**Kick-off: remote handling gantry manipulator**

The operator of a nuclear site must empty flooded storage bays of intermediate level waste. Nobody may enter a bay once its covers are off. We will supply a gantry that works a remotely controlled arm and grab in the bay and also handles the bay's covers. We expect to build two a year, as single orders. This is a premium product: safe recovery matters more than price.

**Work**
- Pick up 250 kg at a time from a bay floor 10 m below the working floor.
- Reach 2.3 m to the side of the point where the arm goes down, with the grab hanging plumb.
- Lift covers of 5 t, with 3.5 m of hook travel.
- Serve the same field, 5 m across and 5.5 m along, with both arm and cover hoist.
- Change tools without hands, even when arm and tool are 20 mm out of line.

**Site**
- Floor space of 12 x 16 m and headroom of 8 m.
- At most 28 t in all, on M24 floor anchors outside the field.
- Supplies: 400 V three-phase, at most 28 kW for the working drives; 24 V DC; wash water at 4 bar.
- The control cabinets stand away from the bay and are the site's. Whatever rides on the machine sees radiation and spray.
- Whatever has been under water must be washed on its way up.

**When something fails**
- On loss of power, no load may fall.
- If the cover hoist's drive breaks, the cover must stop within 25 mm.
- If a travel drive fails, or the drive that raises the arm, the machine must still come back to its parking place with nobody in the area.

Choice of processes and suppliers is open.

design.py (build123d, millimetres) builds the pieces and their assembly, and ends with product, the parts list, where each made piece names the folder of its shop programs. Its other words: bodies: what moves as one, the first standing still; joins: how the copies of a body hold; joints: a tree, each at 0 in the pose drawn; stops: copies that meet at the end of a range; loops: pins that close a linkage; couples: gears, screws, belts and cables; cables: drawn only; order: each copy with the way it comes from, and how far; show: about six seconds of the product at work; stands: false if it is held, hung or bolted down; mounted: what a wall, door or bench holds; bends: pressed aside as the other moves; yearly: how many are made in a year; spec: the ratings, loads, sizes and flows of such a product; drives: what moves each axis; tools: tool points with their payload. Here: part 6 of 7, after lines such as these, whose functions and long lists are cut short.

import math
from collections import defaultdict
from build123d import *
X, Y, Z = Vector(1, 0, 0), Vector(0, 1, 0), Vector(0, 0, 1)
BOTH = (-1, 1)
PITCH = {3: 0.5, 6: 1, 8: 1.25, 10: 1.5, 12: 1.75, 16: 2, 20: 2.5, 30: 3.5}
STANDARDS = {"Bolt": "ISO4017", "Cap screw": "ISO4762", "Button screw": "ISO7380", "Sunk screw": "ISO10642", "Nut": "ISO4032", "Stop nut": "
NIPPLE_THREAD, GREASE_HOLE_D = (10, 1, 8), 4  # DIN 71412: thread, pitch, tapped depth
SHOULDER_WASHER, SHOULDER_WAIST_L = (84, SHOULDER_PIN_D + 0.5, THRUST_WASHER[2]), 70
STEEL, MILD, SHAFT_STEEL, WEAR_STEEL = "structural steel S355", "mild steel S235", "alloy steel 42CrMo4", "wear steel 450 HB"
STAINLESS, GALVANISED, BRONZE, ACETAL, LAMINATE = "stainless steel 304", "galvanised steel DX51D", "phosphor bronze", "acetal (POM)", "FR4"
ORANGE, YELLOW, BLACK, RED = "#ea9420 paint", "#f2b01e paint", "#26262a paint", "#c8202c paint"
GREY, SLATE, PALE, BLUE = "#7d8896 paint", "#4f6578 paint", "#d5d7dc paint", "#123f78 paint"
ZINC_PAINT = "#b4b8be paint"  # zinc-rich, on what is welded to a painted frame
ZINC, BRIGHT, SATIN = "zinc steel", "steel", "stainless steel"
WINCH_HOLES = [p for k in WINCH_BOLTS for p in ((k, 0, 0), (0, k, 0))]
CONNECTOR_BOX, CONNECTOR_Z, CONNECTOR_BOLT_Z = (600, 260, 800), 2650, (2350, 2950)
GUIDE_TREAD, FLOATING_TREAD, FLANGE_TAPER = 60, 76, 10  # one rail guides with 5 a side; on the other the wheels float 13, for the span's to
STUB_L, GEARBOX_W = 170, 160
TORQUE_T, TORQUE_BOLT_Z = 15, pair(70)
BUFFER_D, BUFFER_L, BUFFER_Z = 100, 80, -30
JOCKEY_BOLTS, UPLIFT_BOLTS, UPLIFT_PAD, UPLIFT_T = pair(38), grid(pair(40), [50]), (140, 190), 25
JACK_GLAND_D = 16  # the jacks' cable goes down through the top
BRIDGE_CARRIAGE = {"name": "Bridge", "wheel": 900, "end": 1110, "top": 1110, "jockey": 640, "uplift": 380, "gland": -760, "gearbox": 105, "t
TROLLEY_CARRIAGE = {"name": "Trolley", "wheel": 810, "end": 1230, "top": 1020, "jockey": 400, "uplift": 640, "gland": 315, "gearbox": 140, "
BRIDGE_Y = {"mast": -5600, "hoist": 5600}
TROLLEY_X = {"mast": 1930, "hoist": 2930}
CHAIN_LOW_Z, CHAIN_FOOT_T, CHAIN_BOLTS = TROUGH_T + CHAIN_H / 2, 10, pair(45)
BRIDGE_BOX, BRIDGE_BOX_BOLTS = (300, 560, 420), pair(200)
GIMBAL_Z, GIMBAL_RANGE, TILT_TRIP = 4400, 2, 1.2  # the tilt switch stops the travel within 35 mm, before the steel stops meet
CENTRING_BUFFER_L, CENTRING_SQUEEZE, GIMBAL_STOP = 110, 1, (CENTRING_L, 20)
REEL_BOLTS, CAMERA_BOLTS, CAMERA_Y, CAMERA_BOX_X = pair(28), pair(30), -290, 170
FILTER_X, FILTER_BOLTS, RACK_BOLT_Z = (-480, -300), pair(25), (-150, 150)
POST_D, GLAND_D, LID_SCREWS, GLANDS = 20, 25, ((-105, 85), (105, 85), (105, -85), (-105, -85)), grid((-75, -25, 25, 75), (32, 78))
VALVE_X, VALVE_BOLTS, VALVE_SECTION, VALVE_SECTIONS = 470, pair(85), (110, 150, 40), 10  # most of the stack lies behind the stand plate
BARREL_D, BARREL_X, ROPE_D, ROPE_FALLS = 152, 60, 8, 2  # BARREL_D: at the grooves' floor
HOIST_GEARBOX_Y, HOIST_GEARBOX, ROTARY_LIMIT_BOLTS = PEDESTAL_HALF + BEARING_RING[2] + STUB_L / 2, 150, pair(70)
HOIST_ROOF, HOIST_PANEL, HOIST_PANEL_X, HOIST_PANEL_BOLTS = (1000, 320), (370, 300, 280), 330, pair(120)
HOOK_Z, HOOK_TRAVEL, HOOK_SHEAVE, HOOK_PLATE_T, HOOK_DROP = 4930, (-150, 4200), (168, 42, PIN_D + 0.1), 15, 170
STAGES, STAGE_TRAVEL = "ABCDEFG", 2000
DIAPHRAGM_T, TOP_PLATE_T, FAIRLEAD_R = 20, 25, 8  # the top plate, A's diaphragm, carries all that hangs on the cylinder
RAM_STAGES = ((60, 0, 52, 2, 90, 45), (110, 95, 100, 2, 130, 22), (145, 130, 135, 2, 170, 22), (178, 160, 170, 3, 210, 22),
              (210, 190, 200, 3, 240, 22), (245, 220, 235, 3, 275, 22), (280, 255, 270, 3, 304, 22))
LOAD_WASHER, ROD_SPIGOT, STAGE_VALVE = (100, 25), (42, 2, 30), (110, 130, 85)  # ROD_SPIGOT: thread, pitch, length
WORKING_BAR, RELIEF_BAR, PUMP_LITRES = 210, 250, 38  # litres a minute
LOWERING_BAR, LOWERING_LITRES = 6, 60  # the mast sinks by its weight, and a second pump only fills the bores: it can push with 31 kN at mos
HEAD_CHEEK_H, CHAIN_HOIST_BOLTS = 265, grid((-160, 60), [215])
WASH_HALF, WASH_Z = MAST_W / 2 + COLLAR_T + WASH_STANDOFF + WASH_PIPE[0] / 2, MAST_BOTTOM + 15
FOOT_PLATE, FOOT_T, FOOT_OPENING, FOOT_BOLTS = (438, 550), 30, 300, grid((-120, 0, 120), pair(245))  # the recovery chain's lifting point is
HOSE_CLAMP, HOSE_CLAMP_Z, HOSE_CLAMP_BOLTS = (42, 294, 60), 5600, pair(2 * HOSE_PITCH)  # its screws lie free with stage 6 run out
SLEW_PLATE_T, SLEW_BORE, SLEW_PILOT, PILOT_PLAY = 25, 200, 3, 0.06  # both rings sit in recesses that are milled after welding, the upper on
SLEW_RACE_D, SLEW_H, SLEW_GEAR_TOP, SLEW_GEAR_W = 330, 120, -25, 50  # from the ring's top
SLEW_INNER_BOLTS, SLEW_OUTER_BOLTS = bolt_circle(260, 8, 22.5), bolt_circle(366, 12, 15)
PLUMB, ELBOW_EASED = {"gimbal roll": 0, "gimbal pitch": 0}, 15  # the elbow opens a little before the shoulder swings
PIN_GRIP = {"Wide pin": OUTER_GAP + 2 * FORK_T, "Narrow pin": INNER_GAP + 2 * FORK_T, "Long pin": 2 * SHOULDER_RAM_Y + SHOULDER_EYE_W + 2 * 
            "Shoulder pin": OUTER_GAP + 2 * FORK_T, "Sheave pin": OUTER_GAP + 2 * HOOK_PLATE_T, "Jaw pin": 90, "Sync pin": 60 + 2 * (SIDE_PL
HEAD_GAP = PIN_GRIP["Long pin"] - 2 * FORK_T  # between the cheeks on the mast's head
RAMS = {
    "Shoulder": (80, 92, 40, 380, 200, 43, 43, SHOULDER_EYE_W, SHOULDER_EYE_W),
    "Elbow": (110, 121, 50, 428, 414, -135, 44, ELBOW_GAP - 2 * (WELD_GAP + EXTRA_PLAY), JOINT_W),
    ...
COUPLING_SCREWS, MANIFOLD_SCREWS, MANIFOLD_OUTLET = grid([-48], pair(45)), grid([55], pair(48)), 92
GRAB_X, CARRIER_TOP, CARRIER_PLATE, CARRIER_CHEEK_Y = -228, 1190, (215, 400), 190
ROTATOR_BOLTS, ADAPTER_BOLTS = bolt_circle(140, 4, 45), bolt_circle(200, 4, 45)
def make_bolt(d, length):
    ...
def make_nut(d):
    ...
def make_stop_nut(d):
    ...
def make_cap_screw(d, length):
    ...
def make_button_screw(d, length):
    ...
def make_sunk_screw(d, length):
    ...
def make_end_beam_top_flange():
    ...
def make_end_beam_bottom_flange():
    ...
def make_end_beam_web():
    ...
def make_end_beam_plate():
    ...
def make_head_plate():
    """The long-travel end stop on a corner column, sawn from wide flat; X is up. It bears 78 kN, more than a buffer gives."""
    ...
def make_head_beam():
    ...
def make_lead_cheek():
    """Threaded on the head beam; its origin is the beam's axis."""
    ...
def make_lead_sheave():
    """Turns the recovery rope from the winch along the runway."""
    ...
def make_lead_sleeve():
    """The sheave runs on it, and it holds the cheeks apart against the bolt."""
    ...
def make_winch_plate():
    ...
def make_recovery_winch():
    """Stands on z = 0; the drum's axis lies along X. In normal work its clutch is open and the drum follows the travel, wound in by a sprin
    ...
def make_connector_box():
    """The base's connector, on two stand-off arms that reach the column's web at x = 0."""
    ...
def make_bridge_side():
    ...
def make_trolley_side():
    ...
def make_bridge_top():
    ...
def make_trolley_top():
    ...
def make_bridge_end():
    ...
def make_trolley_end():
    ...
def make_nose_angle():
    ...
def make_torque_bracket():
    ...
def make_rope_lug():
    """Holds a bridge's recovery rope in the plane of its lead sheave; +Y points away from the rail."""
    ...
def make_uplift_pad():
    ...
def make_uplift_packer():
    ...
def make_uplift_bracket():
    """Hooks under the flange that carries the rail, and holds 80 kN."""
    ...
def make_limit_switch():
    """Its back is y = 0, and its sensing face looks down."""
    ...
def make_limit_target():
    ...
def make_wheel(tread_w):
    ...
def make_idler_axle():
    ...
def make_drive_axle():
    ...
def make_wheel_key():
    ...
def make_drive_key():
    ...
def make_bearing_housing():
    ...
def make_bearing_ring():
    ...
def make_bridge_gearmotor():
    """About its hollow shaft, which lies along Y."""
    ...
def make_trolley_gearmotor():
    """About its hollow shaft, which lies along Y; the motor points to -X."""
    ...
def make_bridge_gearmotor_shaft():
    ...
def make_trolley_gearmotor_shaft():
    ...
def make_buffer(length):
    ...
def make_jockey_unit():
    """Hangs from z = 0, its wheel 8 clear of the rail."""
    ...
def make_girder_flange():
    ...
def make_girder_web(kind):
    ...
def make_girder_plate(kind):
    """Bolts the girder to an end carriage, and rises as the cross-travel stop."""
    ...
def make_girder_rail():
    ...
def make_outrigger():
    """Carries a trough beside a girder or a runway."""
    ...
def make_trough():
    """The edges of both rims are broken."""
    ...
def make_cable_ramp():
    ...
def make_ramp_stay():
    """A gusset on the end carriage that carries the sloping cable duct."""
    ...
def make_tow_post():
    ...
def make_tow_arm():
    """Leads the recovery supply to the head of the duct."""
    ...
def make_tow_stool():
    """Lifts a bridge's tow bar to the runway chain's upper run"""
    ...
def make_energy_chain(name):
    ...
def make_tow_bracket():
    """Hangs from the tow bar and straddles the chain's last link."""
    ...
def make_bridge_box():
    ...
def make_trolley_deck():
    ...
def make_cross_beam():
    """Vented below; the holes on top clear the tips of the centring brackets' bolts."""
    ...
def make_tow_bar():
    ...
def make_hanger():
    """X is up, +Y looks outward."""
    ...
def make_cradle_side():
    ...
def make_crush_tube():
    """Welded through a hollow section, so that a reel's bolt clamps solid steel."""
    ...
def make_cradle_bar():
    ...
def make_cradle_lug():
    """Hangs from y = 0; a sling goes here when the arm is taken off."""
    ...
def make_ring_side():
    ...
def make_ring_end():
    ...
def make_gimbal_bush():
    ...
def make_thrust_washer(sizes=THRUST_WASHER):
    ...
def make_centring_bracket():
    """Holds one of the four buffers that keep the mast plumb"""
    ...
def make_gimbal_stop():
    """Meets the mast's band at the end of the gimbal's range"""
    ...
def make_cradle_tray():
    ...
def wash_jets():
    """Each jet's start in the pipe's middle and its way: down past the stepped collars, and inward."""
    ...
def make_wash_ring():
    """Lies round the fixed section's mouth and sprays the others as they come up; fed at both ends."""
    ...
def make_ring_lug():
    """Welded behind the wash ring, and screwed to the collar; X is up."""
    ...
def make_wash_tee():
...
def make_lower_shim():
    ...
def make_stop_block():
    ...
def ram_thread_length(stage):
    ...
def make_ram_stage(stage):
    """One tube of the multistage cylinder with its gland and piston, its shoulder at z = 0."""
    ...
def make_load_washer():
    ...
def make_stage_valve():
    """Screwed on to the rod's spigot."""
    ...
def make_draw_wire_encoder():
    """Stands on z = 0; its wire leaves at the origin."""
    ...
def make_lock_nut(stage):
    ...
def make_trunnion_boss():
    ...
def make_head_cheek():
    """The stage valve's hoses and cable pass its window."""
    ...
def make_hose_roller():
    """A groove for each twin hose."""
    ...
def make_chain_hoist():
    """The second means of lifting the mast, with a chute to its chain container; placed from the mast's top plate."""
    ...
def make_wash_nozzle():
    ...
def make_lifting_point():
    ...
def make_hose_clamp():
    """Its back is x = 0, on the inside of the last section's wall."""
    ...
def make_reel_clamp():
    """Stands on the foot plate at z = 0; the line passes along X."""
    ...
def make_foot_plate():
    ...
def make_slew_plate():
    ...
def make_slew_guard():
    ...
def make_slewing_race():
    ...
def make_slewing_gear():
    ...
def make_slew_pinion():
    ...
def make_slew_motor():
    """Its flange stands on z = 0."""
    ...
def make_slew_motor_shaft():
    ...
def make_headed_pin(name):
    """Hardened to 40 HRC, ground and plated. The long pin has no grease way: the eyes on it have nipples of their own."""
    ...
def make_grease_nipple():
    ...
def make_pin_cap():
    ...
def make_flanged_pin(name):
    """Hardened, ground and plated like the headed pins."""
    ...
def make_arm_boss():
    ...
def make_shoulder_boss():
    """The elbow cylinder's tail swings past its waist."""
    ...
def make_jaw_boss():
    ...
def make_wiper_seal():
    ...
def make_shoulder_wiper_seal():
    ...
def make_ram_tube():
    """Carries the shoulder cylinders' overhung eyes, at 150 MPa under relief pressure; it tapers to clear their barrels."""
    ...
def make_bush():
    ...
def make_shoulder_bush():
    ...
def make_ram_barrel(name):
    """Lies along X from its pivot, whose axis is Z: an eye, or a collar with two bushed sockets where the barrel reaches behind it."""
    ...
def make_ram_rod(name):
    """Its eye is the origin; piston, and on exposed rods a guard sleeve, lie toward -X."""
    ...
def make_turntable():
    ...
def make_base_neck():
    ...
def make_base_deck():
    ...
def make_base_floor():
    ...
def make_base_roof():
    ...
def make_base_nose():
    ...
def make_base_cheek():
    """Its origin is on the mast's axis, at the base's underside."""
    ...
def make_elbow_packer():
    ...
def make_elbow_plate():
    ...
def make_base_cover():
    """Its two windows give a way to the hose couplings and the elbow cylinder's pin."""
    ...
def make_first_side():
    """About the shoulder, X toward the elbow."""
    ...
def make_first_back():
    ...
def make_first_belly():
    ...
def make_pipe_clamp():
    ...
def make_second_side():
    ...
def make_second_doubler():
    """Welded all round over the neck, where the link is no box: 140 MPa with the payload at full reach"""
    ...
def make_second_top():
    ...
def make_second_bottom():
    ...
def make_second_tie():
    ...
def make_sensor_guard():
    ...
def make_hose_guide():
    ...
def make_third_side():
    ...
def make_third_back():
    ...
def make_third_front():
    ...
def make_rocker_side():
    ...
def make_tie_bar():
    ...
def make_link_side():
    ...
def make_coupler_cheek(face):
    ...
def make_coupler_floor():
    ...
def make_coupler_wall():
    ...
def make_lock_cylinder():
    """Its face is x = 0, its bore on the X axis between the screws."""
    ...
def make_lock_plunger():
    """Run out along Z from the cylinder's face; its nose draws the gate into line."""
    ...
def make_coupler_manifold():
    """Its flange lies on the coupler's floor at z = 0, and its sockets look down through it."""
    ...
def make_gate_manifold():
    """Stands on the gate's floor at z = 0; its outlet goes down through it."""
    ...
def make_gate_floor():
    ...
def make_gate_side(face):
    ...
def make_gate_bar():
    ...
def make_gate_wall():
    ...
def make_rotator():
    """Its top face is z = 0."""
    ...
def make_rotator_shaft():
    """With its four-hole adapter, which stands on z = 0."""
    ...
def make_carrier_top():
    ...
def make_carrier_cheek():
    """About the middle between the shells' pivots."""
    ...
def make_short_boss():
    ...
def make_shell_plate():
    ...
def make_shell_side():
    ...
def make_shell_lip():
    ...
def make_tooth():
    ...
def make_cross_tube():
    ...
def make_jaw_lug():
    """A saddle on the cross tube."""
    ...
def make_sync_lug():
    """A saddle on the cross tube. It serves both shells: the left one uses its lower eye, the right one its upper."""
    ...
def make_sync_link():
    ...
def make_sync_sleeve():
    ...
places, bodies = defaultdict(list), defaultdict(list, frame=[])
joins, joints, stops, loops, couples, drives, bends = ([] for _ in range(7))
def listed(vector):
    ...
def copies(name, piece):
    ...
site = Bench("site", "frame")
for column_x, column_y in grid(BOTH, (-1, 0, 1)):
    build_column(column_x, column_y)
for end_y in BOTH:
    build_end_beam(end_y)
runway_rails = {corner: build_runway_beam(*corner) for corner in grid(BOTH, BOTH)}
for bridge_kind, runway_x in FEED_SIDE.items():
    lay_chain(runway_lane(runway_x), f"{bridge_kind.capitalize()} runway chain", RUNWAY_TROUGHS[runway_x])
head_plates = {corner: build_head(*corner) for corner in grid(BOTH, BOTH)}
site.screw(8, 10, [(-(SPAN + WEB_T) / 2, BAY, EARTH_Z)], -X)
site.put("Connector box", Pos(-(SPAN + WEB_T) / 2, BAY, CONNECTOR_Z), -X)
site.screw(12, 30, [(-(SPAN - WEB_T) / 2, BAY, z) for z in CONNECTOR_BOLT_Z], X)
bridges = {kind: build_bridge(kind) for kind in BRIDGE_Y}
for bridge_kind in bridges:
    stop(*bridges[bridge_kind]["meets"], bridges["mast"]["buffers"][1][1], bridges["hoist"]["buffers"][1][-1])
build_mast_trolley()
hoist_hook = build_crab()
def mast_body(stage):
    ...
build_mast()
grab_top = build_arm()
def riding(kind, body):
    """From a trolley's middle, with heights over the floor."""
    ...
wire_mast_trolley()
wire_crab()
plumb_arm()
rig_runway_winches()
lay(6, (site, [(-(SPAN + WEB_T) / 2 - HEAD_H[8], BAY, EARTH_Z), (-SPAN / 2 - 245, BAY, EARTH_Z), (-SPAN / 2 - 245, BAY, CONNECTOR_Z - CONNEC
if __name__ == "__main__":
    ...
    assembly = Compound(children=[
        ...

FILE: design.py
        *copies("End beam top flange", make_end_beam_top_flange()),  # End beam top flange
        *copies("End beam bottom flange", make_end_beam_bottom_flange()),  # End beam bottom flange
        *copies("End beam web", make_end_beam_web()),  # End beam web
        *copies("End beam plate", make_end_beam_plate()),  # End beam plate
        *copies("Head plate", make_head_plate()),  # Head plate
        *copies("Head beam", make_head_beam()),  # Head beam
        *copies("Lead cheek", make_lead_cheek()),  # Lead cheek
        *copies("Lead sheave", make_lead_sheave()),  # Lead sheave
        *copies("Lead sleeve", make_lead_sleeve()),  # Lead sleeve
        *copies("Winch plate", make_winch_plate()),  # Winch plate
        *copies("Recovery winch", make_recovery_winch()),  # Recovery winch
        *copies("Connector box", make_connector_box()),  # Connector box
        *copies("Bridge side", make_bridge_side()),  # Bridge side
        *copies("Trolley side", make_trolley_side()),  # Trolley side
        *copies("Bridge top", make_bridge_top()),  # Bridge top
        *copies("Trolley top", make_trolley_top()),  # Trolley top
        *copies("Bridge end", make_bridge_end()),  # Bridge end
        *copies("Trolley end", make_trolley_end()),  # Trolley end
        *copies("Nose angle", make_nose_angle()),  # Nose angle
        *copies("Torque bracket", make_torque_bracket()),  # Torque bracket
        *copies("Rope lug", make_rope_lug()),  # Rope lug
        *copies("Uplift bracket", make_uplift_bracket()),  # Uplift bracket
        *copies("Uplift pad", make_uplift_pad()),  # Uplift pad
        *copies("Uplift packer", make_uplift_packer()),  # Uplift packer
        *copies("Limit switch", make_limit_switch()),  # Limit switch
        *copies("Limit target", make_limit_target()),  # Limit target
        *copies("Guide wheel", make_wheel(GUIDE_TREAD)),  # Guide wheel
        *copies("Floating wheel", make_wheel(FLOATING_TREAD)),  # Floating wheel
        *copies("Idler axle", make_idler_axle()),  # Idler axle
        *copies("Drive axle", make_drive_axle()),  # Drive axle
        *copies("Wheel key", make_wheel_key()),  # Wheel key
        *copies("Drive key", make_drive_key()),  # Drive key
        *copies("Bearing housing", make_bearing_housing()),  # Bearing housing
        *copies("Bearing ring", make_bearing_ring()),  # Bearing ring
        *copies("Bridge gearmotor", make_bridge_gearmotor()),  # Bridge gearmotor
        *copies("Trolley gearmotor", make_trolley_gearmotor()),  # Trolley gearmotor
        *copies("Bridge gearmotor shaft", make_bridge_gearmotor_shaft()),  # Bridge gearmotor shaft
        *copies("Trolley gearmotor shaft", make_trolley_gearmotor_shaft()),  # Trolley gearmotor shaft
        *copies("Buffer", make_buffer(BUFFER_L)),  # Buffer
        *copies("Jockey unit", make_jockey_unit()),  # Jockey unit
        *copies("Girder flange", make_girder_flange()),  # Girder flange
        *copies("Mast girder web", make_girder_web("mast")),  # Mast girder web
        *copies("Hoist girder web", make_girder_web("hoist")),  # Hoist girder web
        *copies("Mast girder plate", make_girder_plate("mast")),  # Mast girder plate
        *copies("Hoist girder plate", make_girder_plate("hoist")),  # Hoist girder plate
        *copies("Girder rail", make_girder_rail()),  # Girder rail
        *copies("Outrigger", make_outrigger()),  # Outrigger
        *copies("Trough", make_trough()),  # Trough
        *copies("Cable ramp", make_cable_ramp()),  # Cable ramp

        *copies("Ramp stay", make_ramp_stay()),  # Ramp stay
        *copies("Tow post", make_tow_post()),  # Tow post
        *copies("Tow arm", make_tow_arm()),  # Tow arm
        *copies("Tow stool", make_tow_stool()),  # Tow stool
        *copies("Mast energy chain", make_energy_chain("Mast energy chain")),  # Mast energy chain
        *copies("Hoist energy chain", make_energy_chain("Hoist energy chain")),  # Hoist energy chain
        *copies("Mast runway chain", make_energy_chain("Mast runway chain")),  # Mast runway chain
        *copies("Hoist runway chain", make_energy_chain("Hoist runway chain")),  # Hoist runway chain
        *copies("Tow bracket", make_tow_bracket()),  # Tow bracket
        *copies("Bridge box", make_bridge_box()),  # Bridge box
        *copies("Trolley deck", make_trolley_deck()),  # Trolley deck
        *copies("Cross beam", make_cross_beam()),  # Cross beam
        *copies("Tow bar", make_tow_bar()),  # Tow bar
        *copies("Hanger", make_hanger()),  # Hanger
        *copies("Cradle side", make_cradle_side()),  # Cradle side
        *copies("Crush tube", make_crush_tube()),  # Crush tube
        *copies("Cradle bar", make_cradle_bar()),  # Cradle bar
        *copies("Cradle lug", make_cradle_lug()),  # Cradle lug
        *copies("Ring side", make_ring_side()),  # Ring side
        *copies("Ring end", make_ring_end()),  # Ring end
        *copies("Trunnion", make_flanged_pin("Trunnion")),  # Trunnion
        *copies("Gimbal bush", make_gimbal_bush()),  # Gimbal bush
        *copies("Thrust washer", make_thrust_washer()),  # Thrust washer
        *copies("Centring bracket", make_centring_bracket()),  # Centring bracket
        *copies("Centring buffer", make_buffer(CENTRING_BUFFER_L)),  # Centring buffer
        *copies("Gimbal stop", make_gimbal_stop()),  # Gimbal stop
        *copies("Cradle tray", make_cradle_tray()),  # Cradle tray
        *copies("Wash ring", make_wash_ring()),  # Wash ring
        *copies("Wash tee", make_wash_tee()),  # Wash tee
        *copies("Ring lug", make_ring_lug()),  # Ring lug
        *copies("Cable reel", make_reel()),  # Cable reel
        *copies("Slew hose reel", make_reel()),  # Slew hose reel
        *copies("Camera", make_camera()),  # Camera
        *copies("Camera box", make_sensor_case()),  # Camera box
        *copies("Tilt sensor", make_sensor_case()),  # Tilt sensor
        *copies("Rack leg", make_rack_leg()),  # Rack leg
        *copies("Rack panel", make_rack_panel()),  # Rack panel
        *copies("Oil filter", make_oil_filter()),  # Oil filter
        *copies("Power pack", make_power_pack()),  # Power pack
        *copies("Hose reeler", make_hose_reeler()),  # Hose reeler
        *copies("Stand post", make_stand_post()),  # Stand post
        *copies("Stand plate", make_stand_plate()),  # Stand plate
        *copies("Junction box", make_junction_box()),  # Junction box
        *copies("Junction lid", make_junction_lid()),  # Junction lid
        *copies("Lid gasket", make_lid_gasket()),  # Lid gasket
        *copies("Cover post", make_cover_post()),  # Cover post
        *copies("Gland", make_gland(GLAND_D, 17, 10)),  # Gland
        *copies("Jack gland", make_gland(JACK_GLAND_D, 9, 17)),  # Jack gland
        *copies("Gland nut", make_gland_nut(GLAND_D)),  # Gland nut
        *copies("Jack gland nut", make_gland_nut(JACK_GLAND_D)),  # Jack gland nut
        *copies("Board spacer", make_board_spacer()),  # Board spacer
        *copies("Marshalling board", make_marshalling_board()),  # Marshalling board
        *copies("Terminal rail", make_terminal_rail()),  # Terminal rail
        *copies("Valve bank", make_valve_bank()),  # Valve bank
        *copies("Crab deck", make_crab_deck()),  # Crab deck
        *copies("Pedestal", make_pedestal()),  # Pedestal
        *copies("Anchor cheek", make_anchor_cheek()),  # Anchor cheek
        *copies("Equaliser", make_equaliser()),  # Equaliser
        *copies("Load pin", make_load_pin()),  # Load pin
        *copies("Hoist roof", make_hoist_roof()),  # Hoist roof
        *copies("Hoist bracket", make_hoist_bracket()),  # Hoist bracket
        *copies("Barrel", make_barrel()),  # Barrel
        *copies("Barrel key", make_barrel_key()),  # Barrel key
        *copies("Barrel cap", make_barrel_cap()),  # Barrel cap
        *copies("Rope clamp", make_rope_clamp()),  # Rope clamp
        *copies("Hoist gearmotor", make_hoist_gearmotor()),  # Hoist gearmotor
        *copies("Hoist gearmotor shaft", make_hoist_gearmotor_shaft()),  # Hoist gearmotor shaft
        *copies("Arrester", make_arrester()),  # Arrester
        *copies("Arrester shaft", make_arrester_shaft()),  # Arrester shaft
        *copies("Rotary limit", make_rotary_limit()),  # Rotary limit
        *copies("Rotary limit shaft", make_rotary_limit_shaft()),  # Rotary limit shaft
        *copies("Hoist panel", make_hoist_panel()),  # Hoist panel
        *copies("Hook cheek", make_hook_cheek()),  # Hook cheek
        *copies("Hook sheave", make_hook_sheave()),  # Hook sheave
        *copies("Sheave pin", make_headed_pin("Sheave pin")),  # Sheave pin
        *copies("Sheave spacer", make_sheave_spacer()),  # Sheave spacer
        *copies("Hook", make_hook()),  # Hook
        *copies("Mast wall A", make_mast_wall(0)),  # Mast wall A
        *copies("Mast wall B", make_mast_wall(1)),  # Mast wall B
        *copies("Mast wall C", make_mast_wall(2)),  # Mast wall C
        *copies("Mast wall D", make_mast_wall(3)),  # Mast wall D
        *copies("Mast wall E", make_mast_wall(4)),  # Mast wall E
        *copies("Mast wall F", make_mast_wall(5)),  # Mast wall F
        *copies("Mast wall G", make_mast_wall(6)),  # Mast wall G
        *copies("Band bar", make_band_bar()),  # Band bar
        *copies("Trunnion bar", make_trunnion_bar()),  # Trunnion bar
        *copies("Collar bar A", make_collar_bar(0)),  # Collar bar A
        *copies("Collar bar B", make_collar_bar(1)),  # Collar bar B
        *copies("Collar bar C", make_collar_bar(2)),  # Collar bar C
        *copies("Collar bar D", make_collar_bar(3)),  # Collar bar D
        *copies("Collar bar E", make_collar_bar(4)),  # Collar bar E
        *copies("Collar bar F", make_collar_bar(5)),  # Collar bar F
        *copies("Collar bar G", make_collar_bar(6)),  # Collar bar G
        *copies("Diaphragm A", make_diaphragm(0)),  # Diaphragm A
        *copies("Diaphragm B", make_diaphragm(1)),  # Diaphragm B
        *copies("Diaphragm C", make_diaphragm(2)),  # Diaphragm C
        *copies("Diaphragm D", make_diaphragm(3)),  # Diaphragm D
        *copies("Diaphragm E", make_diaphragm(4)),  # Diaphragm E
        *copies("Diaphragm F", make_diaphragm(5)),  # Diaphragm F
        *copies("Diaphragm G", make_diaphragm(6)),  # Diaphragm G
        *copies("Upper pad", make_upper_pad()),  # Upper pad
        *copies("Lower pad", make_lower_pad()),  # Lower pad
        *copies("Upper shim", make_upper_shim()),  # Upper shim
        *copies("Lower shim", make_lower_shim()),  # Lower shim
        *copies("Stop block", make_stop_block()),  # Stop block
        *copies("Ram stage A", make_ram_stage(0)),  # Ram stage A
        *copies("Ram stage B", make_ram_stage(1)),  # Ram stage B
        *copies("Ram stage C", make_ram_stage(2)),  # Ram stage C
        *copies("Ram stage D", make_ram_stage(3)),  # Ram stage D
        *copies("Ram stage E", make_ram_stage(4)),  # Ram stage E
        *copies("Ram stage F", make_ram_stage(5)),  # Ram stage F
        *copies("Ram stage G", make_ram_stage(6)),  # Ram stage G
        *copies("Lock nut A", make_lock_nut(0)),  # Lock nut A
        *copies("Lock nut B", make_lock_nut(1)),  # Lock nut B
        *copies("Lock nut C", make_lock_nut(2)),  # Lock nut C
        *copies("Lock nut D", make_lock_nut(3)),  # Lock nut D
        *copies("Lock nut E", make_lock_nut(4)),  # Lock nut E
        *copies("Lock nut F", make_lock_nut(5)),  # Lock nut F
        *copies("Lock nut G", make_lock_nut(6)),  # Lock nut G
        *copies("Load washer", make_load_washer()),  # Load washer
        *copies("Stage valve", make_stage_valve()),  # Stage valve
        *copies("Draw-wire encoder", make_draw_wire_encoder()),  # Draw-wire encoder
        *copies("Trunnion boss", make_trunnion_boss()),  # Trunnion boss
        *copies("Head cheek", make_head_cheek()),  # Head cheek
        *copies("Hose roller", make_hose_roller()),  # Hose roller
        *copies("Chain hoist", make_chain_hoist()),  # Chain hoist
        *copies("Wash nozzle", make_wash_nozzle()),  # Wash nozzle
        *copies("Lifting point", make_lifting_point()),  # Lifting point
        *copies("Hose clamp", make_hose_clamp()),  # Hose clamp
        *copies("Reel clamp", make_reel_clamp()),  # Reel clamp
        *copies("Foot plate", make_foot_plate()),  # Foot plate
        *copies("Slew plate", make_slew_plate()),  # Slew plate
        *copies("Slew guard", make_slew_guard()),  # Slew guard
        *copies("Slewing race", make_slewing_race()),  # Slewing race
        *copies("Slewing gear", make_slewing_gear()),  # Slewing gear
        *copies("Slew pinion", make_slew_pinion()),  # Slew pinion
        *copies("Slew motor", make_slew_motor()),  # Slew motor
        *copies("Slew motor shaft", make_slew_motor_shaft()),  # Slew motor shaft
        *copies("Wide pin", make_headed_pin("Wide pin")),  # Wide pin
        *copies("Narrow pin", make_headed_pin("Narrow pin")),  # Narrow pin
        *copies("Long pin", make_headed_pin("Long pin")),  # Long pin
        *copies("Jaw pin", make_headed_pin("Jaw pin")),  # Jaw pin
        *copies("Sync pin", make_headed_pin("Sync pin")),  # Sync pin
        *copies("Grease nipple", make_grease_nipple()),  # Grease nipple
        *copies("Pin cap", make_pin_cap()),  # Pin cap
        *copies("Stub pin", make_flanged_pin("Stub pin")),  # Stub pin
        *copies("Jaw pivot", make_flanged_pin("Jaw pivot")),  # Jaw pivot
        *copies("Arm boss", make_arm_boss()),  # Arm boss
        *copies("Wiper seal", make_wiper_seal()),  # Wiper seal
        *copies("Ram tube", make_ram_tube()),  # Ram tube
        *copies("Bush", make_bush()),  # Bush
        *copies("Shoulder pin", make_headed_pin("Shoulder pin")),  # Shoulder pin
        *copies("Shoulder boss", make_shoulder_boss()),  # Shoulder boss
        *copies("Shoulder bush", make_shoulder_bush()),  # Shoulder bush
        *copies("Shoulder wiper seal", make_shoulder_wiper_seal()),  # Shoulder wiper seal
        *copies("Shoulder thrust washer", make_thrust_washer(SHOULDER_WASHER)),  # Shoulder thrust washer
        *copies("Shoulder barrel", make_ram_barrel("Shoulder")),  # Shoulder barrel
        *copies("Elbow barrel", make_ram_barrel("Elbow")),  # Elbow barrel
        *copies("Wrist barrel", make_ram_barrel("Wrist")),  # Wrist barrel
        *copies("Tilt barrel", make_ram_barrel("Tilt")),  # Tilt barrel
        *copies("Jaw barrel", make_ram_barrel("Jaw")),  # Jaw barrel
        *copies("Shoulder rod", make_ram_rod("Shoulder")),  # Shoulder rod
        *copies("Elbow rod", make_ram_rod("Elbow")),  # Elbow rod
        *copies("Wrist rod", make_ram_rod("Wrist")),  # Wrist rod
        *copies("Tilt rod", make_ram_rod("Tilt")),  # Tilt rod
        *copies("Jaw rod", make_ram_rod("Jaw")),  # Jaw rod
        *copies("Turntable", make_turntable()),  # Turntable
        *copies("Base neck", make_base_neck()),  # Base neck
        *copies("Base deck", make_base_deck()),  # Base deck
        *copies("Base floor", make_base_floor()),  # Base floor
        *copies("Base roof", make_base_roof()),  # Base roof
        *copies("Base nose", make_base_nose()),  # Base nose
        *copies("Base cheek", make_base_cheek()),  # Base cheek
        *copies("Elbow packer", make_elbow_packer()),  # Elbow packer
        *copies("Elbow plate", make_elbow_plate()),  # Elbow plate
        *copies("Base cover", make_base_cover()),  # Base cover
        *copies("First side", make_first_side()),  # First side
        *copies("First back", make_first_back()),  # First back
        *copies("First belly", make_first_belly()),  # First belly
        *copies("Pipe clamp", make_pipe_clamp()),  # Pipe clamp
        *copies("Second side", make_second_side()),  # Second side
        *copies("Second doubler", make_second_doubler()),  # Second doubler
        *copies("Second top", make_second_top()),  # Second top
        *copies("Second bottom", make_second_bottom()),  # Second bottom
        *copies("Second tie", make_second_tie()),  # Second tie
        *copies("Sensor guard", make_sensor_guard()),  # Sensor guard
        *copies("Hose guide", make_hose_guide()),  # Hose guide
        *copies("Third side", make_third_side()),  # Third side
        *copies("Third back", make_third_back()),  # Third back
        *copies("Third front", make_third_front()),  # Third front
        *copies("Rocker side", make_rocker_side()),  # Rocker side
        *copies("Tie bar", make_tie_bar()),  # Tie bar
        *copies("Link side", make_link_side()),  # Link side
        *copies("Coupler cheek", make_coupler_cheek(1)),  # Coupler cheek
        *copies("Far coupler cheek", make_coupler_cheek(-1)),  # Far coupler cheek
        *copies("Coupler floor", make_coupler_floor()),  # Coupler floor
        *copies("Coupler wall", make_coupler_wall()),  # Coupler wall
        *copies("Lock cylinder", make_lock_cylinder()),  # Lock cylinder
        *copies("Lock plunger", make_lock_plunger()),  # Lock plunger
        *copies("Coupler manifold", make_coupler_manifold()),  # Coupler manifold
        *copies("Gate manifold", make_gate_manifold()),  # Gate manifold
        *copies("Gate floor", make_gate_floor()),  # Gate floor
        *copies("Gate side", make_gate_side(-1)),  # Gate side
        *copies("Far gate side", make_gate_side(1)),  # Far gate side
        *copies("Gate bar", make_gate_bar()),  # Gate bar
        *copies("Gate wall", make_gate_wall()),  # Gate wall
        *copies("Rotator", make_rotator()),  # Rotator
        *copies("Rotator shaft", make_rotator_shaft()),  # Rotator shaft
        *copies("Carrier top", make_carrier_top()),  # Carrier top
        *copies("Carrier cheek", make_carrier_cheek()),  # Carrier cheek
        *copies("Short boss", make_short_boss()),  # Short boss
        *copies("Jaw boss", make_jaw_boss()),  # Jaw boss
        *copies("Shell plate", make_shell_plate()),  # Shell plate
        *copies("Shell side", make_shell_side()),  # Shell side
        *copies("Shell lip", make_shell_lip()),  # Shell lip
        *copies("Tooth", make_tooth()),  # Tooth
        *copies("Cross tube", make_cross_tube()),  # Cross tube
        *copies("Jaw lug", make_jaw_lug()),  # Jaw lug
        *copies("Sync lug", make_sync_lug()),  # Sync lug
        *copies("Sync link", make_sync_link()),  # Sync link
        *copies("Sync sleeve", make_sync_sleeve()),  # Sync sleeve
        *copies("Bolt M8x10", make_bolt(8, 10)),  # Bolt M8x10
        *copies("Bolt M8x12", make_bolt(8, 12)),  # Bolt M8x12
        *copies("Bolt M8x20", make_bolt(8, 20)),  # Bolt M8x20
        *copies("Bolt M10x25", make_bolt(10, 25)),  # Bolt M10x25
        *copies("Bolt M12x25", make_bolt(12, 25)),  # Bolt M12x25
        *copies("Bolt M12x30", make_bolt(12, 30)),  # Bolt M12x30
        *copies("Bolt M12x35", make_bolt(12, 35)),  # Bolt M12x35
        *copies("Bolt M12x40", make_bolt(12, 40)),  # Bolt M12x40
        *copies("Bolt M12x60", make_bolt(12, 60)),  # Bolt M12x60
        *copies("Bolt M12x140", make_bolt(12, 140)),  # Bolt M12x140
        *copies("Bolt M16x30", make_bolt(16, 30)),  # Bolt M16x30
        *copies("Bolt M16x35", make_bolt(16, 35)),  # Bolt M16x35
        *copies("Bolt M16x45", make_bolt(16, 45)),  # Bolt M16x45
        *copies("Bolt M16x60", make_bolt(16, 60)),  # Bolt M16x60
        *copies("Bolt M20x40", make_bolt(20, 40)),  # Bolt M20x40
        *copies("Bolt M20x45", make_bolt(20, 45)),  # Bolt M20x45
        *copies("Bolt M20x50", make_bolt(20, 50)),  # Bolt M20x50
        *copies("Bolt M20x55", make_bolt(20, 55)),  # Bolt M20x55
        *copies("Bolt M20x60", make_bolt(20, 60)),  # Bolt M20x60
        *copies("Bolt M20x65", make_bolt(20, 65)),  # Bolt M20x65
        *copies("Bolt M20x70", make_bolt(20, 70)),  # Bolt M20x70
        *copies("Bolt M20x90", make_bolt(20, 90)),  # Bolt M20x90
        *copies("Button screw M8x10", make_button_screw(8, 10)),  # Button screw M8x10
        *copies("Button screw M8x16", make_button_screw(8, 16)),  # Button screw M8x16
        *copies("Button screw M8x20", make_button_screw(8, 20)),  # Button screw M8x20
        *copies("Button screw M8x25", make_button_screw(8, 25)),  # Button screw M8x25
        *copies("Button screw M8x45", make_button_screw(8, 45)),  # Button screw M8x45
        *copies("Cap screw M3x8", make_cap_screw(3, 8)),  # Cap screw M3x8
        *copies("Cap screw M3x18", make_cap_screw(3, 18)),  # Cap screw M3x18
        *copies("Cap screw M8x16", make_cap_screw(8, 16)),  # Cap screw M8x16
        *copies("Cap screw M8x20", make_cap_screw(8, 20)),  # Cap screw M8x20
        *copies("Cap screw M8x30", make_cap_screw(8, 30)),  # Cap screw M8x30
        *copies("Cap screw M8x60", make_cap_screw(8, 60)),  # Cap screw M8x60
        *copies("Cap screw M8x80", make_cap_screw(8, 80)),  # Cap screw M8x80
        *copies("Cap screw M10x20", make_cap_screw(10, 20)),  # Cap screw M10x20
        *copies("Cap screw M10x35", make_cap_screw(10, 35)),  # Cap screw M10x35
        *copies("Cap screw M12x120", make_cap_screw(12, 120)),  # Cap screw M12x120
        *copies("Cap screw M16x55", make_cap_screw(16, 55)),  # Cap screw M16x55
        *copies("Nut M20", make_nut(20)),  # Nut M20
        *copies("Stop nut M16", make_stop_nut(16)),  # Stop nut M16
        *copies("Sunk screw M6x14", make_sunk_screw(6, 14)),  # Sunk screw M6x14
    ])


def made(folder, material, finish, threads=None):
    return {"folder": folder, "material": material, "finish": finish, **({"threads": threads} if threads else {})}


def bought(name, finish, grams, threads=None, material="steel"):
    return {"bought": name, "finish": finish, "material": material, "grams": grams, **({"threads": threads} if threads else {})}


def tapped(d, points, along, depth, pitch=None, male=False):
    return [{"male": male, "d": d, "pitch": pitch or PITCH[d], "from": listed(p), "to": listed(Vector(p) + along * depth)} for p in points]


def gearbox_threads(unit):
    return tapped(12, [(unit["gearbox"], 0, z) for z in TORQUE_BOLT_Z], -X, 24) + (tapped(12, [(-unit["gearbox"], 0, z) for z in TORQUE_BOLT_Z], X, 24) if unit is BRIDGE_CARRIAGE else [])


def ram(name, finish, grams):
    bore, _, rod, _, stroke, *_ = RAMS[name]
    sensor = "" if name == "Jaw" else " and stroke sensor"  # only oil passes the endless rotator
    return bought(f"hydraulic cylinder {bore}/{rod} x {stroke}, 250 bar, with greased bronze bushes, counterbalance valves{sensor}", finish, grams)


def ram_stage(stage, grams):
    _, _, thread, pitch, *_ = RAM_STAGES[stage]
    threads = tapped(thread, [(0, 0, 0)], Z, ram_thread_length(stage), pitch, male=True)
    if not stage:
        threads += tapped(ROD_SPIGOT[0], [(0, 0, ram_thread_length(0))], Z, ROD_SPIGOT[2], ROD_SPIGOT[1], male=True)
    return bought("six-stage double-acting hydraulic cylinder, bores 95 to 255, 6 x 2000, 250 bar, each stage fed through the rod", "chrome", grams, threads)


def lock_nut(stage, grams):
    _, _, thread, pitch, _, nut_h = RAM_STAGES[stage]
    return bought(f"slotted ring nut M{thread}x{pitch}, {nut_h} high, tempered steel, with locking screws, 450 kN", ZINC, grams, tapped(thread, [(0, 0, 0)], Z, nut_h, pitch))


def scenes(*steps):
    pose, show = {**PLUMB, **{name: 0 for _, moves in steps for name in moves}}, []
    for seconds, moves in steps:
        pose = {**pose, **moves}
        show.append({"move": pose, "seconds": seconds})
    return show


stage_joints = [f"stage {k}" for k in range(1, len(STAGES))]
wash_ring, (jet_start, jet_way) = riding("mast", mast_body(0)).within(Pos(0, 0, WASH_Z)), wash_jets()[0]
pieces = {
    "Base plate": made("base_plate", STEEL, BLACK),
    "Stool flange": made("stool_flange", STEEL, BLACK),
    "Stool web": made("stool_web", STEEL, BLACK),
    "Splice plate": made("splice_plate", STEEL, ORANGE),
    "Raker": made("raker", STEEL, BLACK),
    "Raker foot": made("raker_foot", STEEL, BLACK),
    "Corner flange": made("corner_flange", STEEL, ORANGE),
    "Cable strut": made("cable_strut", MILD, BLACK),
    "Corner web": made("corner_web", STEEL, ORANGE),
    "Middle flange": made("middle_flange", STEEL, ORANGE),
    "Middle web": made("middle_web", STEEL, ORANGE),
    "Brace outer flange": made("brace_outer_flange", STEEL, ORANGE),
    "Brace inner flange": made("brace_inner_flange", STEEL, ORANGE),
    "Brace web": made("brace_web", STEEL, ORANGE),
    "Brace pad": made("brace_pad", STEEL, ORANGE),
    "Runway top flange": made("runway_top_flange", STEEL, ORANGE),
    "Runway bottom flange": made("runway_bottom_flange", STEEL, ORANGE),
    "Runway web": made("runway_web", STEEL, ORANGE),
    "Runway end plate": made("runway_end_plate", STEEL, ORANGE),
    "Runway joint plate": made("runway_joint_plate", STEEL, ORANGE),
    "Runway rail": made("runway_rail", STEEL, BRIGHT),
    "End beam top flange": made("end_beam_top_flange", STEEL, ORANGE),
    "End beam bottom flange": made("end_beam_bottom_flange", STEEL, ORANGE),
    "End beam web": made("end_beam_web", STEEL, ORANGE),
    "End beam plate": made("end_beam_plate", STEEL, ORANGE),
    "Head plate": made("head_plate", STEEL, ORANGE),
    "Head beam": made("head_beam", STEEL, ORANGE),
    "Lead cheek": made("lead_cheek", STEEL, ORANGE),
    "Lead sheave": made("lead_sheave", ACETAL, "white plastic"),
    "Lead sleeve": made("lead_sleeve", STAINLESS, SATIN),
    "Winch plate": made("winch_plate", STEEL, ORANGE),
    "Recovery winch": bought("recovery rope winch 10 kN, worm gear, 400 V 0.25 kW motor; its drum runs free on a 150 N take-up spring until the 24 V 1 A clutch is powered", ORANGE, 28000, tapped(12, WINCH_HOLES, Z, 20)),
    "Connector box": bought("stand-off wall enclosure IP65 with 400 V 63 A isolator, 63 A and 16 A breakers, emergency stop button and heavy-duty plugs", PALE, 42000, tapped(12, [(0, 0, z - CONNECTOR_Z) for z in CONNECTOR_BOLT_Z], -X, 25)),
    "Bridge side": made("bridge_side", STEEL, ORANGE),
    "Trolley side": made("trolley_side", STEEL, ORANGE),
    "Bridge top": made("bridge_top", STEEL, ORANGE),
    "Trolley top": made("trolley_top", STEEL, ORANGE),
    "Bridge end": made("bridge_end", STEEL, ORANGE),
    "Trolley end": made("trolley_end", STEEL, ORANGE),
    "Nose angle": made("nose_angle", STEEL, ORANGE),
    "Torque bracket": made("torque_bracket", STEEL, ORANGE),
    "Rope lug": made("rope_lug", STEEL, ORANGE),
    "Uplift bracket": made("uplift_bracket", STEEL, ORANGE),
    "Uplift pad": made("uplift_pad", STEEL, ORANGE),
    "Uplift packer": made("uplift_packer", STEEL, ORANGE),
    "Limit switch": bought("vane-operated reed limit switch 24 V, IP67, 20 mm range, opens over steel", BLUE, 700),
    "Limit target": made("limit_target", STEEL, ORANGE),
    "Guide wheel": made("guide_wheel", SHAFT_STEEL, BRIGHT),
    "Floating wheel": made("floating_wheel", SHAFT_STEEL, BRIGHT),
    "Idler axle": made("idler_axle", SHAFT_STEEL, BRIGHT),
    "Drive axle": made("drive_axle", SHAFT_STEEL, BRIGHT),
    "Wheel key": bought("parallel key DIN 6885 A 18x11x90", BRIGHT, 134),
    "Drive key": bought("parallel key DIN 6885 A 14x9x140", BRIGHT, 135),
    "Bearing housing": bought("flanged bearing unit UCF 212, sealed, 52 kN", SLATE, 3300, material="cast iron"),
    "Bearing ring": bought("flanged bearing unit UCF 212, sealed, 52 kN", BRIGHT, 900),
    "Bridge gearmotor": bought("parallel-shaft geared motor 400 V 1.1 kW, gearbox 110:1, hollow shaft 50, spring-applied brake, absolute encoder", SLATE, 52000, gearbox_threads(BRIDGE_CARRIAGE)),
    "Trolley gearmotor": bought("helical-bevel geared motor 400 V 0.55 kW, gearbox 180:1, hollow shaft 50, spring-applied brake, absolute encoder", SLATE, 55000, gearbox_threads(TROLLEY_CARRIAGE)),
    "Bridge gearmotor shaft": bought("parallel-shaft geared motor 400 V 1.1 kW, gearbox 110:1, hollow shaft 50, spring-applied brake, absolute encoder", BRIGHT, 3000),
    "Trolley gearmotor shaft": bought("helical-bevel geared motor 400 V 0.55 kW, gearbox 180:1, hollow shaft 50, spring-applied brake, absolute encoder", BRIGHT, 3000),
    "Buffer": bought("rubber crane buffer 100 x 80, 63 kN, with M12 insert", "black rubber", 800, tapped(12, [(0, 0, 0)], Z, 24), "rubber"),
    "Jockey unit": bought("recovery jockey wheel 110 on a self-contained 400 V 0.4 A hydraulic jack 60 kN, stroke 15, stowed", BLUE, 9500, tapped(12, [(x, 0, 0) for x in JOCKEY_BOLTS], -Z, 24)),
    "Girder flange": made("girder_flange", STEEL, ORANGE),
    "Mast girder web": made("mast_girder_web", STEEL, ORANGE),
    "Hoist girder web": made("hoist_girder_web", STEEL, ORANGE),
    "Mast girder plate": made("mast_girder_plate", STEEL, ORANGE),
    "Hoist girder plate": made("hoist_girder_plate", STEEL, ORANGE),
    "Girder rail": made("girder_rail", STEEL, BRIGHT),
    "Outrigger": made("outrigger", STEEL, GREY),
    "Trough": made("trough", GALVANISED, ZINC),
    "Cable ramp": made("cable_ramp", MILD, ZINC_PAINT),
    "Ramp stay": made("ramp_stay", STEEL, ORANGE),
    "Tow post": made("tow_post", MILD, ZINC_PAINT),
    "Tow arm": made("tow_arm", MILD, BLACK),
    "Tow stool": made("tow_stool", MILD, ORANGE),
    "Mast energy chain": bought("energy chain 170 x 100, pitch 125, R 280, 61 links", "black plastic", 21000, material="PA6-GF30"),
    "Hoist energy chain": bought("energy chain 170 x 100, pitch 125, R 240, 60 links", "black plastic", 20500, material="PA6-GF30"),
    "Mast runway chain": bought("energy chain 170 x 100, pitch 125, R 280, 46 links", "black plastic", 16000, material="PA6-GF30"),
    "Hoist runway chain": bought("energy chain 170 x 100, pitch 125, R 280, 47 links", "black plastic", 16300, material="PA6-GF30"),
    "Tow bracket": bought("energy chain end bracket, moving end, with steel inserts", "black plastic", 600, tapped(12, [(0, y, 0) for y in CHAIN_BOLTS], -Z, 24), "PA6-GF30"),
    "Bridge box": bought("stainless terminal enclosure IP66 560 x 420 x 300 with distance laser", PALE, 19000, tapped(12, [(0, y, 0) for y in BRIDGE_BOX_BOLTS], Z, 20)),
    "Trolley deck": made("trolley_deck", STEEL, ORANGE),
    "Cross beam": made("cross_beam", STEEL, ORANGE),
    "Tow bar": made("tow_bar", STEEL, ORANGE),
    "Hanger": made("hanger", STEEL, ORANGE),
    "Cradle side": made("cradle_side", STEEL, ORANGE),
    "Crush tube": made("crush_tube", MILD, ORANGE),
    "Cradle bar": made("cradle_bar", STEEL, ORANGE),
    "Cradle lug": made("cradle_lug", STEEL, ORANGE),
    "Ring side": made("ring_side", STEEL, ORANGE),
    "Ring end": made("ring_end", STEEL, ORANGE),
    "Trunnion": made("trunnion", SHAFT_STEEL, "chrome"),
    "Gimbal bush": made("gimbal_bush", BRONZE, "bronze"),
    "Thrust washer": made("thrust_washer", BRONZE, "bronze"),
    "Centring bracket": made("centring_bracket", STEEL, ORANGE),
    "Centring buffer": bought("rubber crane buffer 100 x 110, 63 kN at 55 mm, with M12 insert", "black rubber", 1100, tapped(12, [(0, 0, 0)], Z, 24), "rubber"),
    "Gimbal stop": made("gimbal_stop", STEEL, ORANGE),
    "Cradle tray": made("cradle_tray", MILD, ZINC_PAINT),
    "Wash ring": made("wash_ring", STAINLESS, SATIN),
    "Wash tee": bought("stainless butt-weld tee 22 with hose tail", SATIN, 80, material="stainless steel 304"),
    "Ring lug": made("ring_lug", STAINLESS, SATIN),
    "Cable reel": bought("spring cable reel 460, 14 m, with slip rings", BLUE, 24000, tapped(12, [(x, 0, 0) for x in REEL_BOLTS], Z, 24)),
    "Slew hose reel": bought("spring reel 460 for 14 m of twin hose, 250 bar, with two-way swivel", BLUE, 26000, tapped(12, [(x, 0, 0) for x in REEL_BOLTS], Z, 24)),
    "Camera": bought("radiation-tolerant pan and tilt camera 24 V 12 W with lamp", PALE, 3500, material="stainless steel 304"),
    "Camera box": bought("three-way junction box IP67 for camera leads", BLUE, 400),
    "Tilt sensor": bought(f"two-axis damped pendulum tilt switch 24 V, two contacts that open {TILT_TRIP} degrees off plumb", BLUE, 900),
    "Rack leg": made("rack_leg", MILD, ZINC_PAINT),
    "Rack panel": made("rack_panel", GALVANISED, ZINC),
    "Oil filter": bought("pressure filter 250 bar 10 micron, G3/4", "brass", 6500, tapped(8, [(x, 0, 0) for x in FILTER_BOLTS], Y, 16)),
    "Power pack": bought(f"hydraulic power pack 400 V 15 kW, tandem pump {PUMP_LITRES} l/min at {WORKING_BAR} bar and {LOWERING_LITRES} l/min at {LOWERING_BAR} bar, each with its relief valve, 400 l tank, filled, with cooler", GREY, 610000),
    "Hose reeler": bought("16-way hose reeler with rotary union and hydraulic tension drive, 14 m", PALE, 150000),
    "Stand post": made("stand_post", STEEL, ORANGE),
    "Stand plate": made("stand_plate", STEEL, ORANGE),
    "Junction box": made("junction_box", MILD, PALE),
    "Junction lid": made("junction_lid", MILD, PALE),
    "Lid gasket": bought("EPDM frame gasket 250 x 210 x 2.5, self-adhesive", "black rubber", 22, material="rubber"),
    "Cover post": made("cover_post", MILD, ZINC_PAINT),
    "Gland": bought("brass cable gland M25x1.5 IP68, for 11 to 17 mm", "chrome", 55, tapped(GLAND_D, [(0, 0, 0)], -Z, 10, 1.5, male=True), "brass C360"),
    "Jack gland": bought("brass cable gland M16x1.5 IP68, long thread, for 5 to 9 mm", "chrome", 32, tapped(JACK_GLAND_D, [(0, 0, 0)], -Z, 17, 1.5, male=True), "brass C360"),
    "Gland nut": bought("brass lock nut M25x1.5", "chrome", 11, tapped(GLAND_D, [(0, 0, 0)], Z, 4, 1.5), "brass C360"),
    "Jack gland nut": bought("brass lock nut M16x1.5", "chrome", 6, tapped(JACK_GLAND_D, [(0, 0, 0)], Z, 4, 1.5), "brass C360"),
    "Board spacer": bought("spacer sleeve 6 x 3.2 x 10", "brass", 2, material="brass C360"),
    "Marshalling board": made("marshalling_board", LAMINATE, "green plastic"),
    "Terminal rail": bought("terminal strip on top-hat rail, 40 double-deck through terminals 1.5 mm2, 80 ways, 17 A", "grey plastic", 520, material="PA6"),
    "Valve bank": bought(f"proportional valve bank, {VALVE_SECTIONS} sections, 24 V 1.2 A each, 250 bar, with pump-load and slew-brake valves", ORANGE, 36000),
    "Crab deck": made("crab_deck", STEEL, ORANGE),
    "Pedestal": made("pedestal", STEEL, RED),
    "Anchor cheek": made("anchor_cheek", STEEL, RED),
    "Equaliser": made("equaliser", BRONZE, "bronze"),
    "Load pin": bought("load pin 40, 50 kN, strain gauge bridge 10 V, with keeper", SATIN, 1470, tapped(16, [(0, 0, PIN_GRIP["Load pin"])], -Z, 26)),
    "Hoist roof": made("hoist_roof", STEEL, RED),
    "Hoist bracket": made("hoist_bracket", STEEL, RED),
    "Barrel": made("barrel", SHAFT_STEEL, BRIGHT),
    "Barrel key": bought("parallel key DIN 6885 A 18x11x160", BRIGHT, 243),
    "Barrel cap": made("barrel_cap", MILD, ZINC),
    "Rope clamp": bought("rope clamp plate for an 8 rope on a 152 drum, M12", ZINC, 130),
    "Hoist gearmotor": bought("helical-bevel geared motor 400 V 3 kW, gearbox 120:1, hollow shaft 60, spring-applied brake, absolute encoder", RED, 95000, gearbox_threads({"gearbox": HOIST_GEARBOX})),
    "Hoist gearmotor shaft": bought("helical-bevel geared motor 400 V 3 kW, gearbox 120:1, hollow shaft 60, spring-applied brake, absolute encoder", BRIGHT, 3000),
    "Arrester": bought("load arrester 4 kN m, trips on overspeed within 30 degrees, hollow shaft 60", RED, 38000, gearbox_threads({"gearbox": HOIST_GEARBOX}) + tapped(8, [(0, -GEARBOX_W / 2, z) for z in ROTARY_LIMIT_BOLTS], Y, 16)),
    "Arrester shaft": bought("load arrester 4 kN m, trips on overspeed within 30 degrees, hollow shaft 60", BRIGHT, 3000),
    "Rotary limit": bought("geared rotary limit switch 24 V, 25:1, four cams, with socket coupling", YELLOW, 1200, material="aluminium 6061-T6"),
    "Rotary limit shaft": bought("geared rotary limit switch 24 V, 25:1, four cams, with socket coupling", BRIGHT, 160),
    "Hoist panel": bought("hoist terminal enclosure IP65 with 24 V load pin amplifier, which trips at 110% and on slack rope", RED, 16000, tapped(12, [(0, y, 0) for y in HOIST_PANEL_BOLTS], Z, 20)),
    "Hook cheek": made("hook_cheek", STEEL, RED),
    "Hook sheave": made("hook_sheave", BRONZE, "bronze"),
    "Sheave pin": made("sheave_pin", SHAFT_STEEL, "chrome"),
    "Sheave spacer": made("sheave_spacer", MILD, ZINC),
    "Hook": bought("swivel crane hook DIN 15401 no. 2.5, 5 t, with crosshead", RED, 9000),
    "Mast wall A": made("mast_wall_a", STAINLESS, "#b9b9c0 paint"),
    "Mast wall B": made("mast_wall_b", STAINLESS, SATIN),
    "Mast wall C": made("mast_wall_c", STAINLESS, SATIN),

    "Mast wall D": made("mast_wall_d", STAINLESS, SATIN),
    "Mast wall E": made("mast_wall_e", STAINLESS, SATIN),
    "Mast wall F": made("mast_wall_f", STAINLESS, SATIN),
    "Mast wall G": made("mast_wall_g", STAINLESS, SATIN),
    "Band bar": made("band_bar", STAINLESS, "#b9b9c0 paint"),
    "Trunnion bar": made("trunnion_bar", STAINLESS, "#b9b9c0 paint"),
    "Collar bar A": made("collar_bar_a", STAINLESS, "#b9b9c0 paint"),
    "Collar bar B": made("collar_bar_b", STAINLESS, SATIN),
    "Collar bar C": made("collar_bar_c", STAINLESS, SATIN),
    "Collar bar D": made("collar_bar_d", STAINLESS, SATIN),
    "Collar bar E": made("collar_bar_e", STAINLESS, SATIN),
    "Collar bar F": made("collar_bar_f", STAINLESS, SATIN),
    "Collar bar G": made("collar_bar_g", STAINLESS, SATIN),
    "Diaphragm A": made("diaphragm_a", STEEL, "#b9b9c0 paint"),
    "Diaphragm B": made("diaphragm_b", STAINLESS, SATIN),
    "Diaphragm C": made("diaphragm_c", STAINLESS, SATIN),
    "Diaphragm D": made("diaphragm_d", STAINLESS, SATIN),
    "Diaphragm E": made("diaphragm_e", STAINLESS, SATIN),
    "Diaphragm F": made("diaphragm_f", STAINLESS, SATIN),
    "Diaphragm G": made("diaphragm_g", STAINLESS, SATIN),
    "Upper pad": made("upper_pad", BRONZE, "bronze"),
    "Lower pad": made("lower_pad", BRONZE, "bronze"),
    "Upper shim": bought("laminated stainless shim 100 x 70, leaves of 0.05, peeled to suit from 2", SATIN, 55, material="stainless steel 304"),
    "Lower shim": bought("slotted laminated stainless shim 100 x 70, leaves of 0.05, peeled to suit from 2", SATIN, 39, material="stainless steel 304"),
    "Stop block": made("stop_block", STAINLESS, SATIN),
    "Ram stage A": ram_stage(0, 56000),
    "Ram stage B": ram_stage(1, 55000),
    "Ram stage C": ram_stage(2, 71000),
    "Ram stage D": ram_stage(3, 100000),
    "Ram stage E": ram_stage(4, 129000),
    "Ram stage F": ram_stage(5, 184000),
    "Ram stage G": ram_stage(6, 210000),
    "Lock nut A": lock_nut(0, 1430),
    "Lock nut B": lock_nut(1, 900),
    "Lock nut C": lock_nut(2, 1410),
    "Lock nut D": lock_nut(3, 2030),
    "Lock nut E": lock_nut(4, 2350),
    "Lock nut F": lock_nut(5, 2730),
    "Lock nut G": lock_nut(6, 2610),
    "Load washer": bought("ring load cell 200 kN, 24 V 4-20 mA, for M52", SATIN, 1000),
    "Stage valve": bought("valve block 250 bar with six stage-selection seat valves and the load-holding valve, 24 V 1.2 A each, shut without current", ZINC, 9000, tapped(ROD_SPIGOT[0], [(0, 0, 0)], Z, ROD_SPIGOT[2] + 2, ROD_SPIGOT[1])),
    "Draw-wire encoder": bought("draw-wire encoder 15 m, 24 V 4-20 mA, with two cam switches for mast up and mast down", PALE, 3200, material="aluminium 6061-T6"),
    "Trunnion boss": made("trunnion_boss", STAINLESS, SATIN),
    "Head cheek": made("head_cheek", STEEL, ORANGE),
    "Hose roller": made("hose_roller", ACETAL, "black plastic"),
    "Chain hoist": bought("torque-controlled electric chain hoist 10 t, 400 V 3 kW, brake, 13 m, with 48 l chain container", PALE, 175000, [t for s in BOTH for t in tapped(20, [(x, s * HEAD_GAP / 2, z) for x, z in CHAIN_HOIST_BOLTS], -Y * s, 30)]),
    "Wash nozzle": bought("stainless spray nozzle M16 with hose tail", SATIN, 150, tapped(16, [(0, 0, 0)], -Z, TOP_PLATE_T, male=True), "stainless steel 304"),
    "Lifting point": bought(f"lifting point M30 x {FOOT_T}, 10 t in line", ZINC, 1800, tapped(30, [(0, 0, 0)], -Z, FOOT_T, male=True)),
    "Hose clamp": bought("eight-way stainless clamp block for twin lines of 16 mm, rubber lined", SATIN, 2600, tapped(8, [(0, y, 0) for y in HOSE_CLAMP_BOLTS], -X, 12), "stainless steel 304"),
    "Reel clamp": bought("stainless stand-off strain-relief clamp for 10 mm, rubber lined", SATIN, 250, material="stainless steel 304"),
    "Foot plate": made("foot_plate", STAINLESS, SATIN),
    "Slew plate": made("slew_plate", STEEL, BLACK),
    "Slew guard": made("slew_guard", MILD, BLACK),
    "Slewing race": bought("double-row ball slewing ring 420, sealed, outer gear m5 z82, 60 kN m", BLACK, 38000, tapped(16, [(x, y, SLEW_PILOT) for x, y in SLEW_INNER_BOLTS], -Z, 38)),
    "Slewing gear": bought("double-row ball slewing ring 420, sealed, outer gear m5 z82, 60 kN m", BLACK, 30000),
    "Slew pinion": made("slew_pinion", SHAFT_STEEL, BRIGHT),
    "Slew motor": bought("orbital hydraulic motor with planetary gearbox 1500 N m, splined shaft, holding brake and resolver", BLACK, 21000),
    "Slew motor shaft": bought("orbital hydraulic motor with planetary gearbox 1500 N m, splined shaft, holding brake and resolver", BRIGHT, 3000, tapped(16, [(0, 0, SLEW_GEAR_TOP - SLEW_PLATE_T - SLEW_GEAR_W)], Z, 28)),
    "Wide pin": made("wide_pin", SHAFT_STEEL, "chrome"),
    "Narrow pin": made("narrow_pin", SHAFT_STEEL, "chrome"),
    "Long pin": made("long_pin", SHAFT_STEEL, "chrome"),
    "Jaw pin": made("jaw_pin", SHAFT_STEEL, "chrome"),
    "Sync pin": made("sync_pin", SHAFT_STEEL, "chrome"),
    "Grease nipple": bought("grease nipple DIN 71412 C M10x1, stainless", SATIN, 14, tapped(NIPPLE_THREAD[0], [(0, 0, 0)], -Z, 5.5, NIPPLE_THREAD[1], male=True), "stainless steel 304"),
    "Pin cap": made("pin_cap", MILD, ZINC),
    "Stub pin": made("stub_pin", SHAFT_STEEL, "chrome"),
    "Jaw pivot": made("jaw_pivot", SHAFT_STEEL, YELLOW),
    "Arm boss": made("arm_boss", STEEL, YELLOW),
    "Wiper seal": bought("pin wiper seal 40 x 50 x 7, nitrile", "black rubber", 9, material="rubber"),
    "Ram tube": made("ram_tube", STEEL, YELLOW),
    "Bush": made("bush", BRONZE, "bronze"),
    "Shoulder pin": made("shoulder_pin", SHAFT_STEEL, "chrome"),
    "Shoulder boss": made("shoulder_boss", STEEL, YELLOW),
    "Shoulder bush": made("shoulder_bush", BRONZE, "bronze"),
    "Shoulder wiper seal": bought("pin wiper seal 55 x 65 x 7, nitrile lip in a steel case", "black rubber", 12, material="rubber"),
    "Shoulder thrust washer": made("shoulder_thrust_washer", BRONZE, "bronze"),
    "Shoulder barrel": ram("Shoulder", BLACK, 8000),
    "Elbow barrel": ram("Elbow", BLACK, 17000),
    "Wrist barrel": ram("Wrist", "#2b3440 paint", 19000),
    "Tilt barrel": ram("Tilt", "#2b3440 paint", 14000),
    "Jaw barrel": ram("Jaw", BLACK, 9000),
    "Shoulder rod": ram("Shoulder", "chrome", 4500),
    "Elbow rod": ram("Elbow", BLACK, 12000),
    "Wrist rod": ram("Wrist", "chrome", 14000),
    "Tilt rod": ram("Tilt", "#2b3440 paint", 13000),
    "Jaw rod": ram("Jaw", "chrome", 5000),
    "Turntable": made("turntable", STEEL, YELLOW),
    "Base neck": made("base_neck", STEEL, YELLOW),
    "Base deck": made("base_deck", STEEL, YELLOW),
    "Base floor": made("base_floor", STEEL, YELLOW),
    "Base roof": made("base_roof", MILD, YELLOW),
    "Base nose": made("base_nose", MILD, YELLOW),
    "Base cheek": made("base_cheek", STEEL, YELLOW),
    "Elbow packer": made("elbow_packer", STEEL, YELLOW),
    "Elbow plate": made("elbow_plate", STEEL, YELLOW),
    "Base cover": made("base_cover", MILD, "#f0c47e paint"),
    "First side": made("first_side", STEEL, YELLOW),
    "First back": made("first_back", STEEL, YELLOW),
    "First belly": made("first_belly", STEEL, YELLOW),
    "Pipe clamp": bought("four-way pipe clamp DIN 3015 for 16 mm", ZINC, 300),
    "Second side": made("second_side", STEEL, YELLOW),
    "Second doubler": made("second_doubler", STEEL, YELLOW),
    "Second top": made("second_top", STEEL, YELLOW),
    "Second bottom": made("second_bottom", STEEL, YELLOW),
    "Second tie": made("second_tie", STEEL, YELLOW),
    "Sensor guard": made("sensor_guard", MILD, BLACK),
    "Hose guide": made("hose_guide", MILD, YELLOW),
    "Third side": made("third_side", STEEL, YELLOW),
    "Third back": made("third_back", STEEL, YELLOW),
    "Third front": made("third_front", STEEL, YELLOW),
    "Rocker side": made("rocker_side", STEEL, YELLOW),
    "Tie bar": made("tie_bar", STEEL, YELLOW),
    "Link side": made("link_side", STEEL, YELLOW),
    "Coupler cheek": made("coupler_cheek", STEEL, GREY),
    "Far coupler cheek": made("far_coupler_cheek", STEEL, GREY),
    "Coupler floor": made("coupler_floor", STEEL, GREY),
    "Coupler wall": made("coupler_wall", STEEL, GREY),
    "Lock cylinder": bought("block cylinder 40/30 x 45, 250 bar, with lock plunger and check valve", BLACK, 3500),
    "Lock plunger": bought("block cylinder 40/30 x 45, 250 bar, with lock plunger and check valve", "chrome", 570),
    "Coupler manifold": bought("four-way self-sealing flat-face multi-coupling 250 bar, socket half, floating 3 mm", ZINC, 3200),
    "Gate manifold": bought("four-way self-sealing flat-face multi-coupling 250 bar, plug half", ZINC, 2800, tapped(8, [(x, y, 0) for x, y in MANIFOLD_SCREWS], Z, 16)),
    "Gate floor": made("gate_floor", STEEL, SLATE),
    "Gate side": made("gate_side", STEEL, SLATE),
    "Far gate side": made("far_gate_side", STEEL, SLATE),
    "Gate bar": made("gate_bar", STEEL, SLATE),
    "Gate wall": made("gate_wall", STEEL, SLATE),
    "Rotator": bought("hydraulic rotator 3 t with vane motor, endless, 900 N m, four ports M18x1.5", "#17171a paint", 24000, tapped(16, [(x, y, 0) for x, y in ROTATOR_BOLTS], -Z, 28)),
    "Rotator shaft": bought("hydraulic rotator 3 t with vane motor, endless, 900 N m, four ports M18x1.5", BLACK, 11000),
    "Carrier top": made("carrier_top", STEEL, YELLOW),
    "Carrier cheek": made("carrier_cheek", STEEL, YELLOW),
    "Short boss": made("short_boss", STEEL, YELLOW),
    "Jaw boss": made("jaw_boss", STEEL, YELLOW),
    "Shell plate": made("shell_plate", STEEL, YELLOW),
    "Shell side": made("shell_side", STEEL, YELLOW),
    "Shell lip": made("shell_lip", WEAR_STEEL, YELLOW),
    "Tooth": made("tooth", WEAR_STEEL, YELLOW),
    "Cross tube": made("cross_tube", STEEL, YELLOW),
    "Jaw lug": made("jaw_lug", STEEL, YELLOW),
    "Sync lug": made("sync_lug", STEEL, YELLOW),
    "Sync link": made("sync_link", STEEL, YELLOW),
    "Sync sleeve": made("sync_sleeve", BRONZE, "bronze"),
}
for name in sorted(set(places) - set(pieces)):
    kind, _, size = name.rpartition(" ")
    pieces[name] = {"bought": f"{STANDARDS[kind]} {size}"}

product = {
    "name": "Remote handling gantry manipulator",
    "yearly": 2,
    "pieces": pieces,
    "bodies": bodies,
    "joins": joins,
    "joints": joints,
    "stops": stops,
    "loops": loops,
    "couples": couples,
    "drives": drives,
    "bends": bends,
    "tools": [{"on": grab_top, "at": [TROLLEY_X["mast"] + GRAB_X, BRIDGE_Y["mast"], 750], "payload_kg": 250},
              {"on": hoist_hook, "at": [TROLLEY_X["hoist"] + BARREL_X, BRIDGE_Y["hoist"], HOOK_Z - HOOK_DROP - 190], "payload_kg": 5000}],
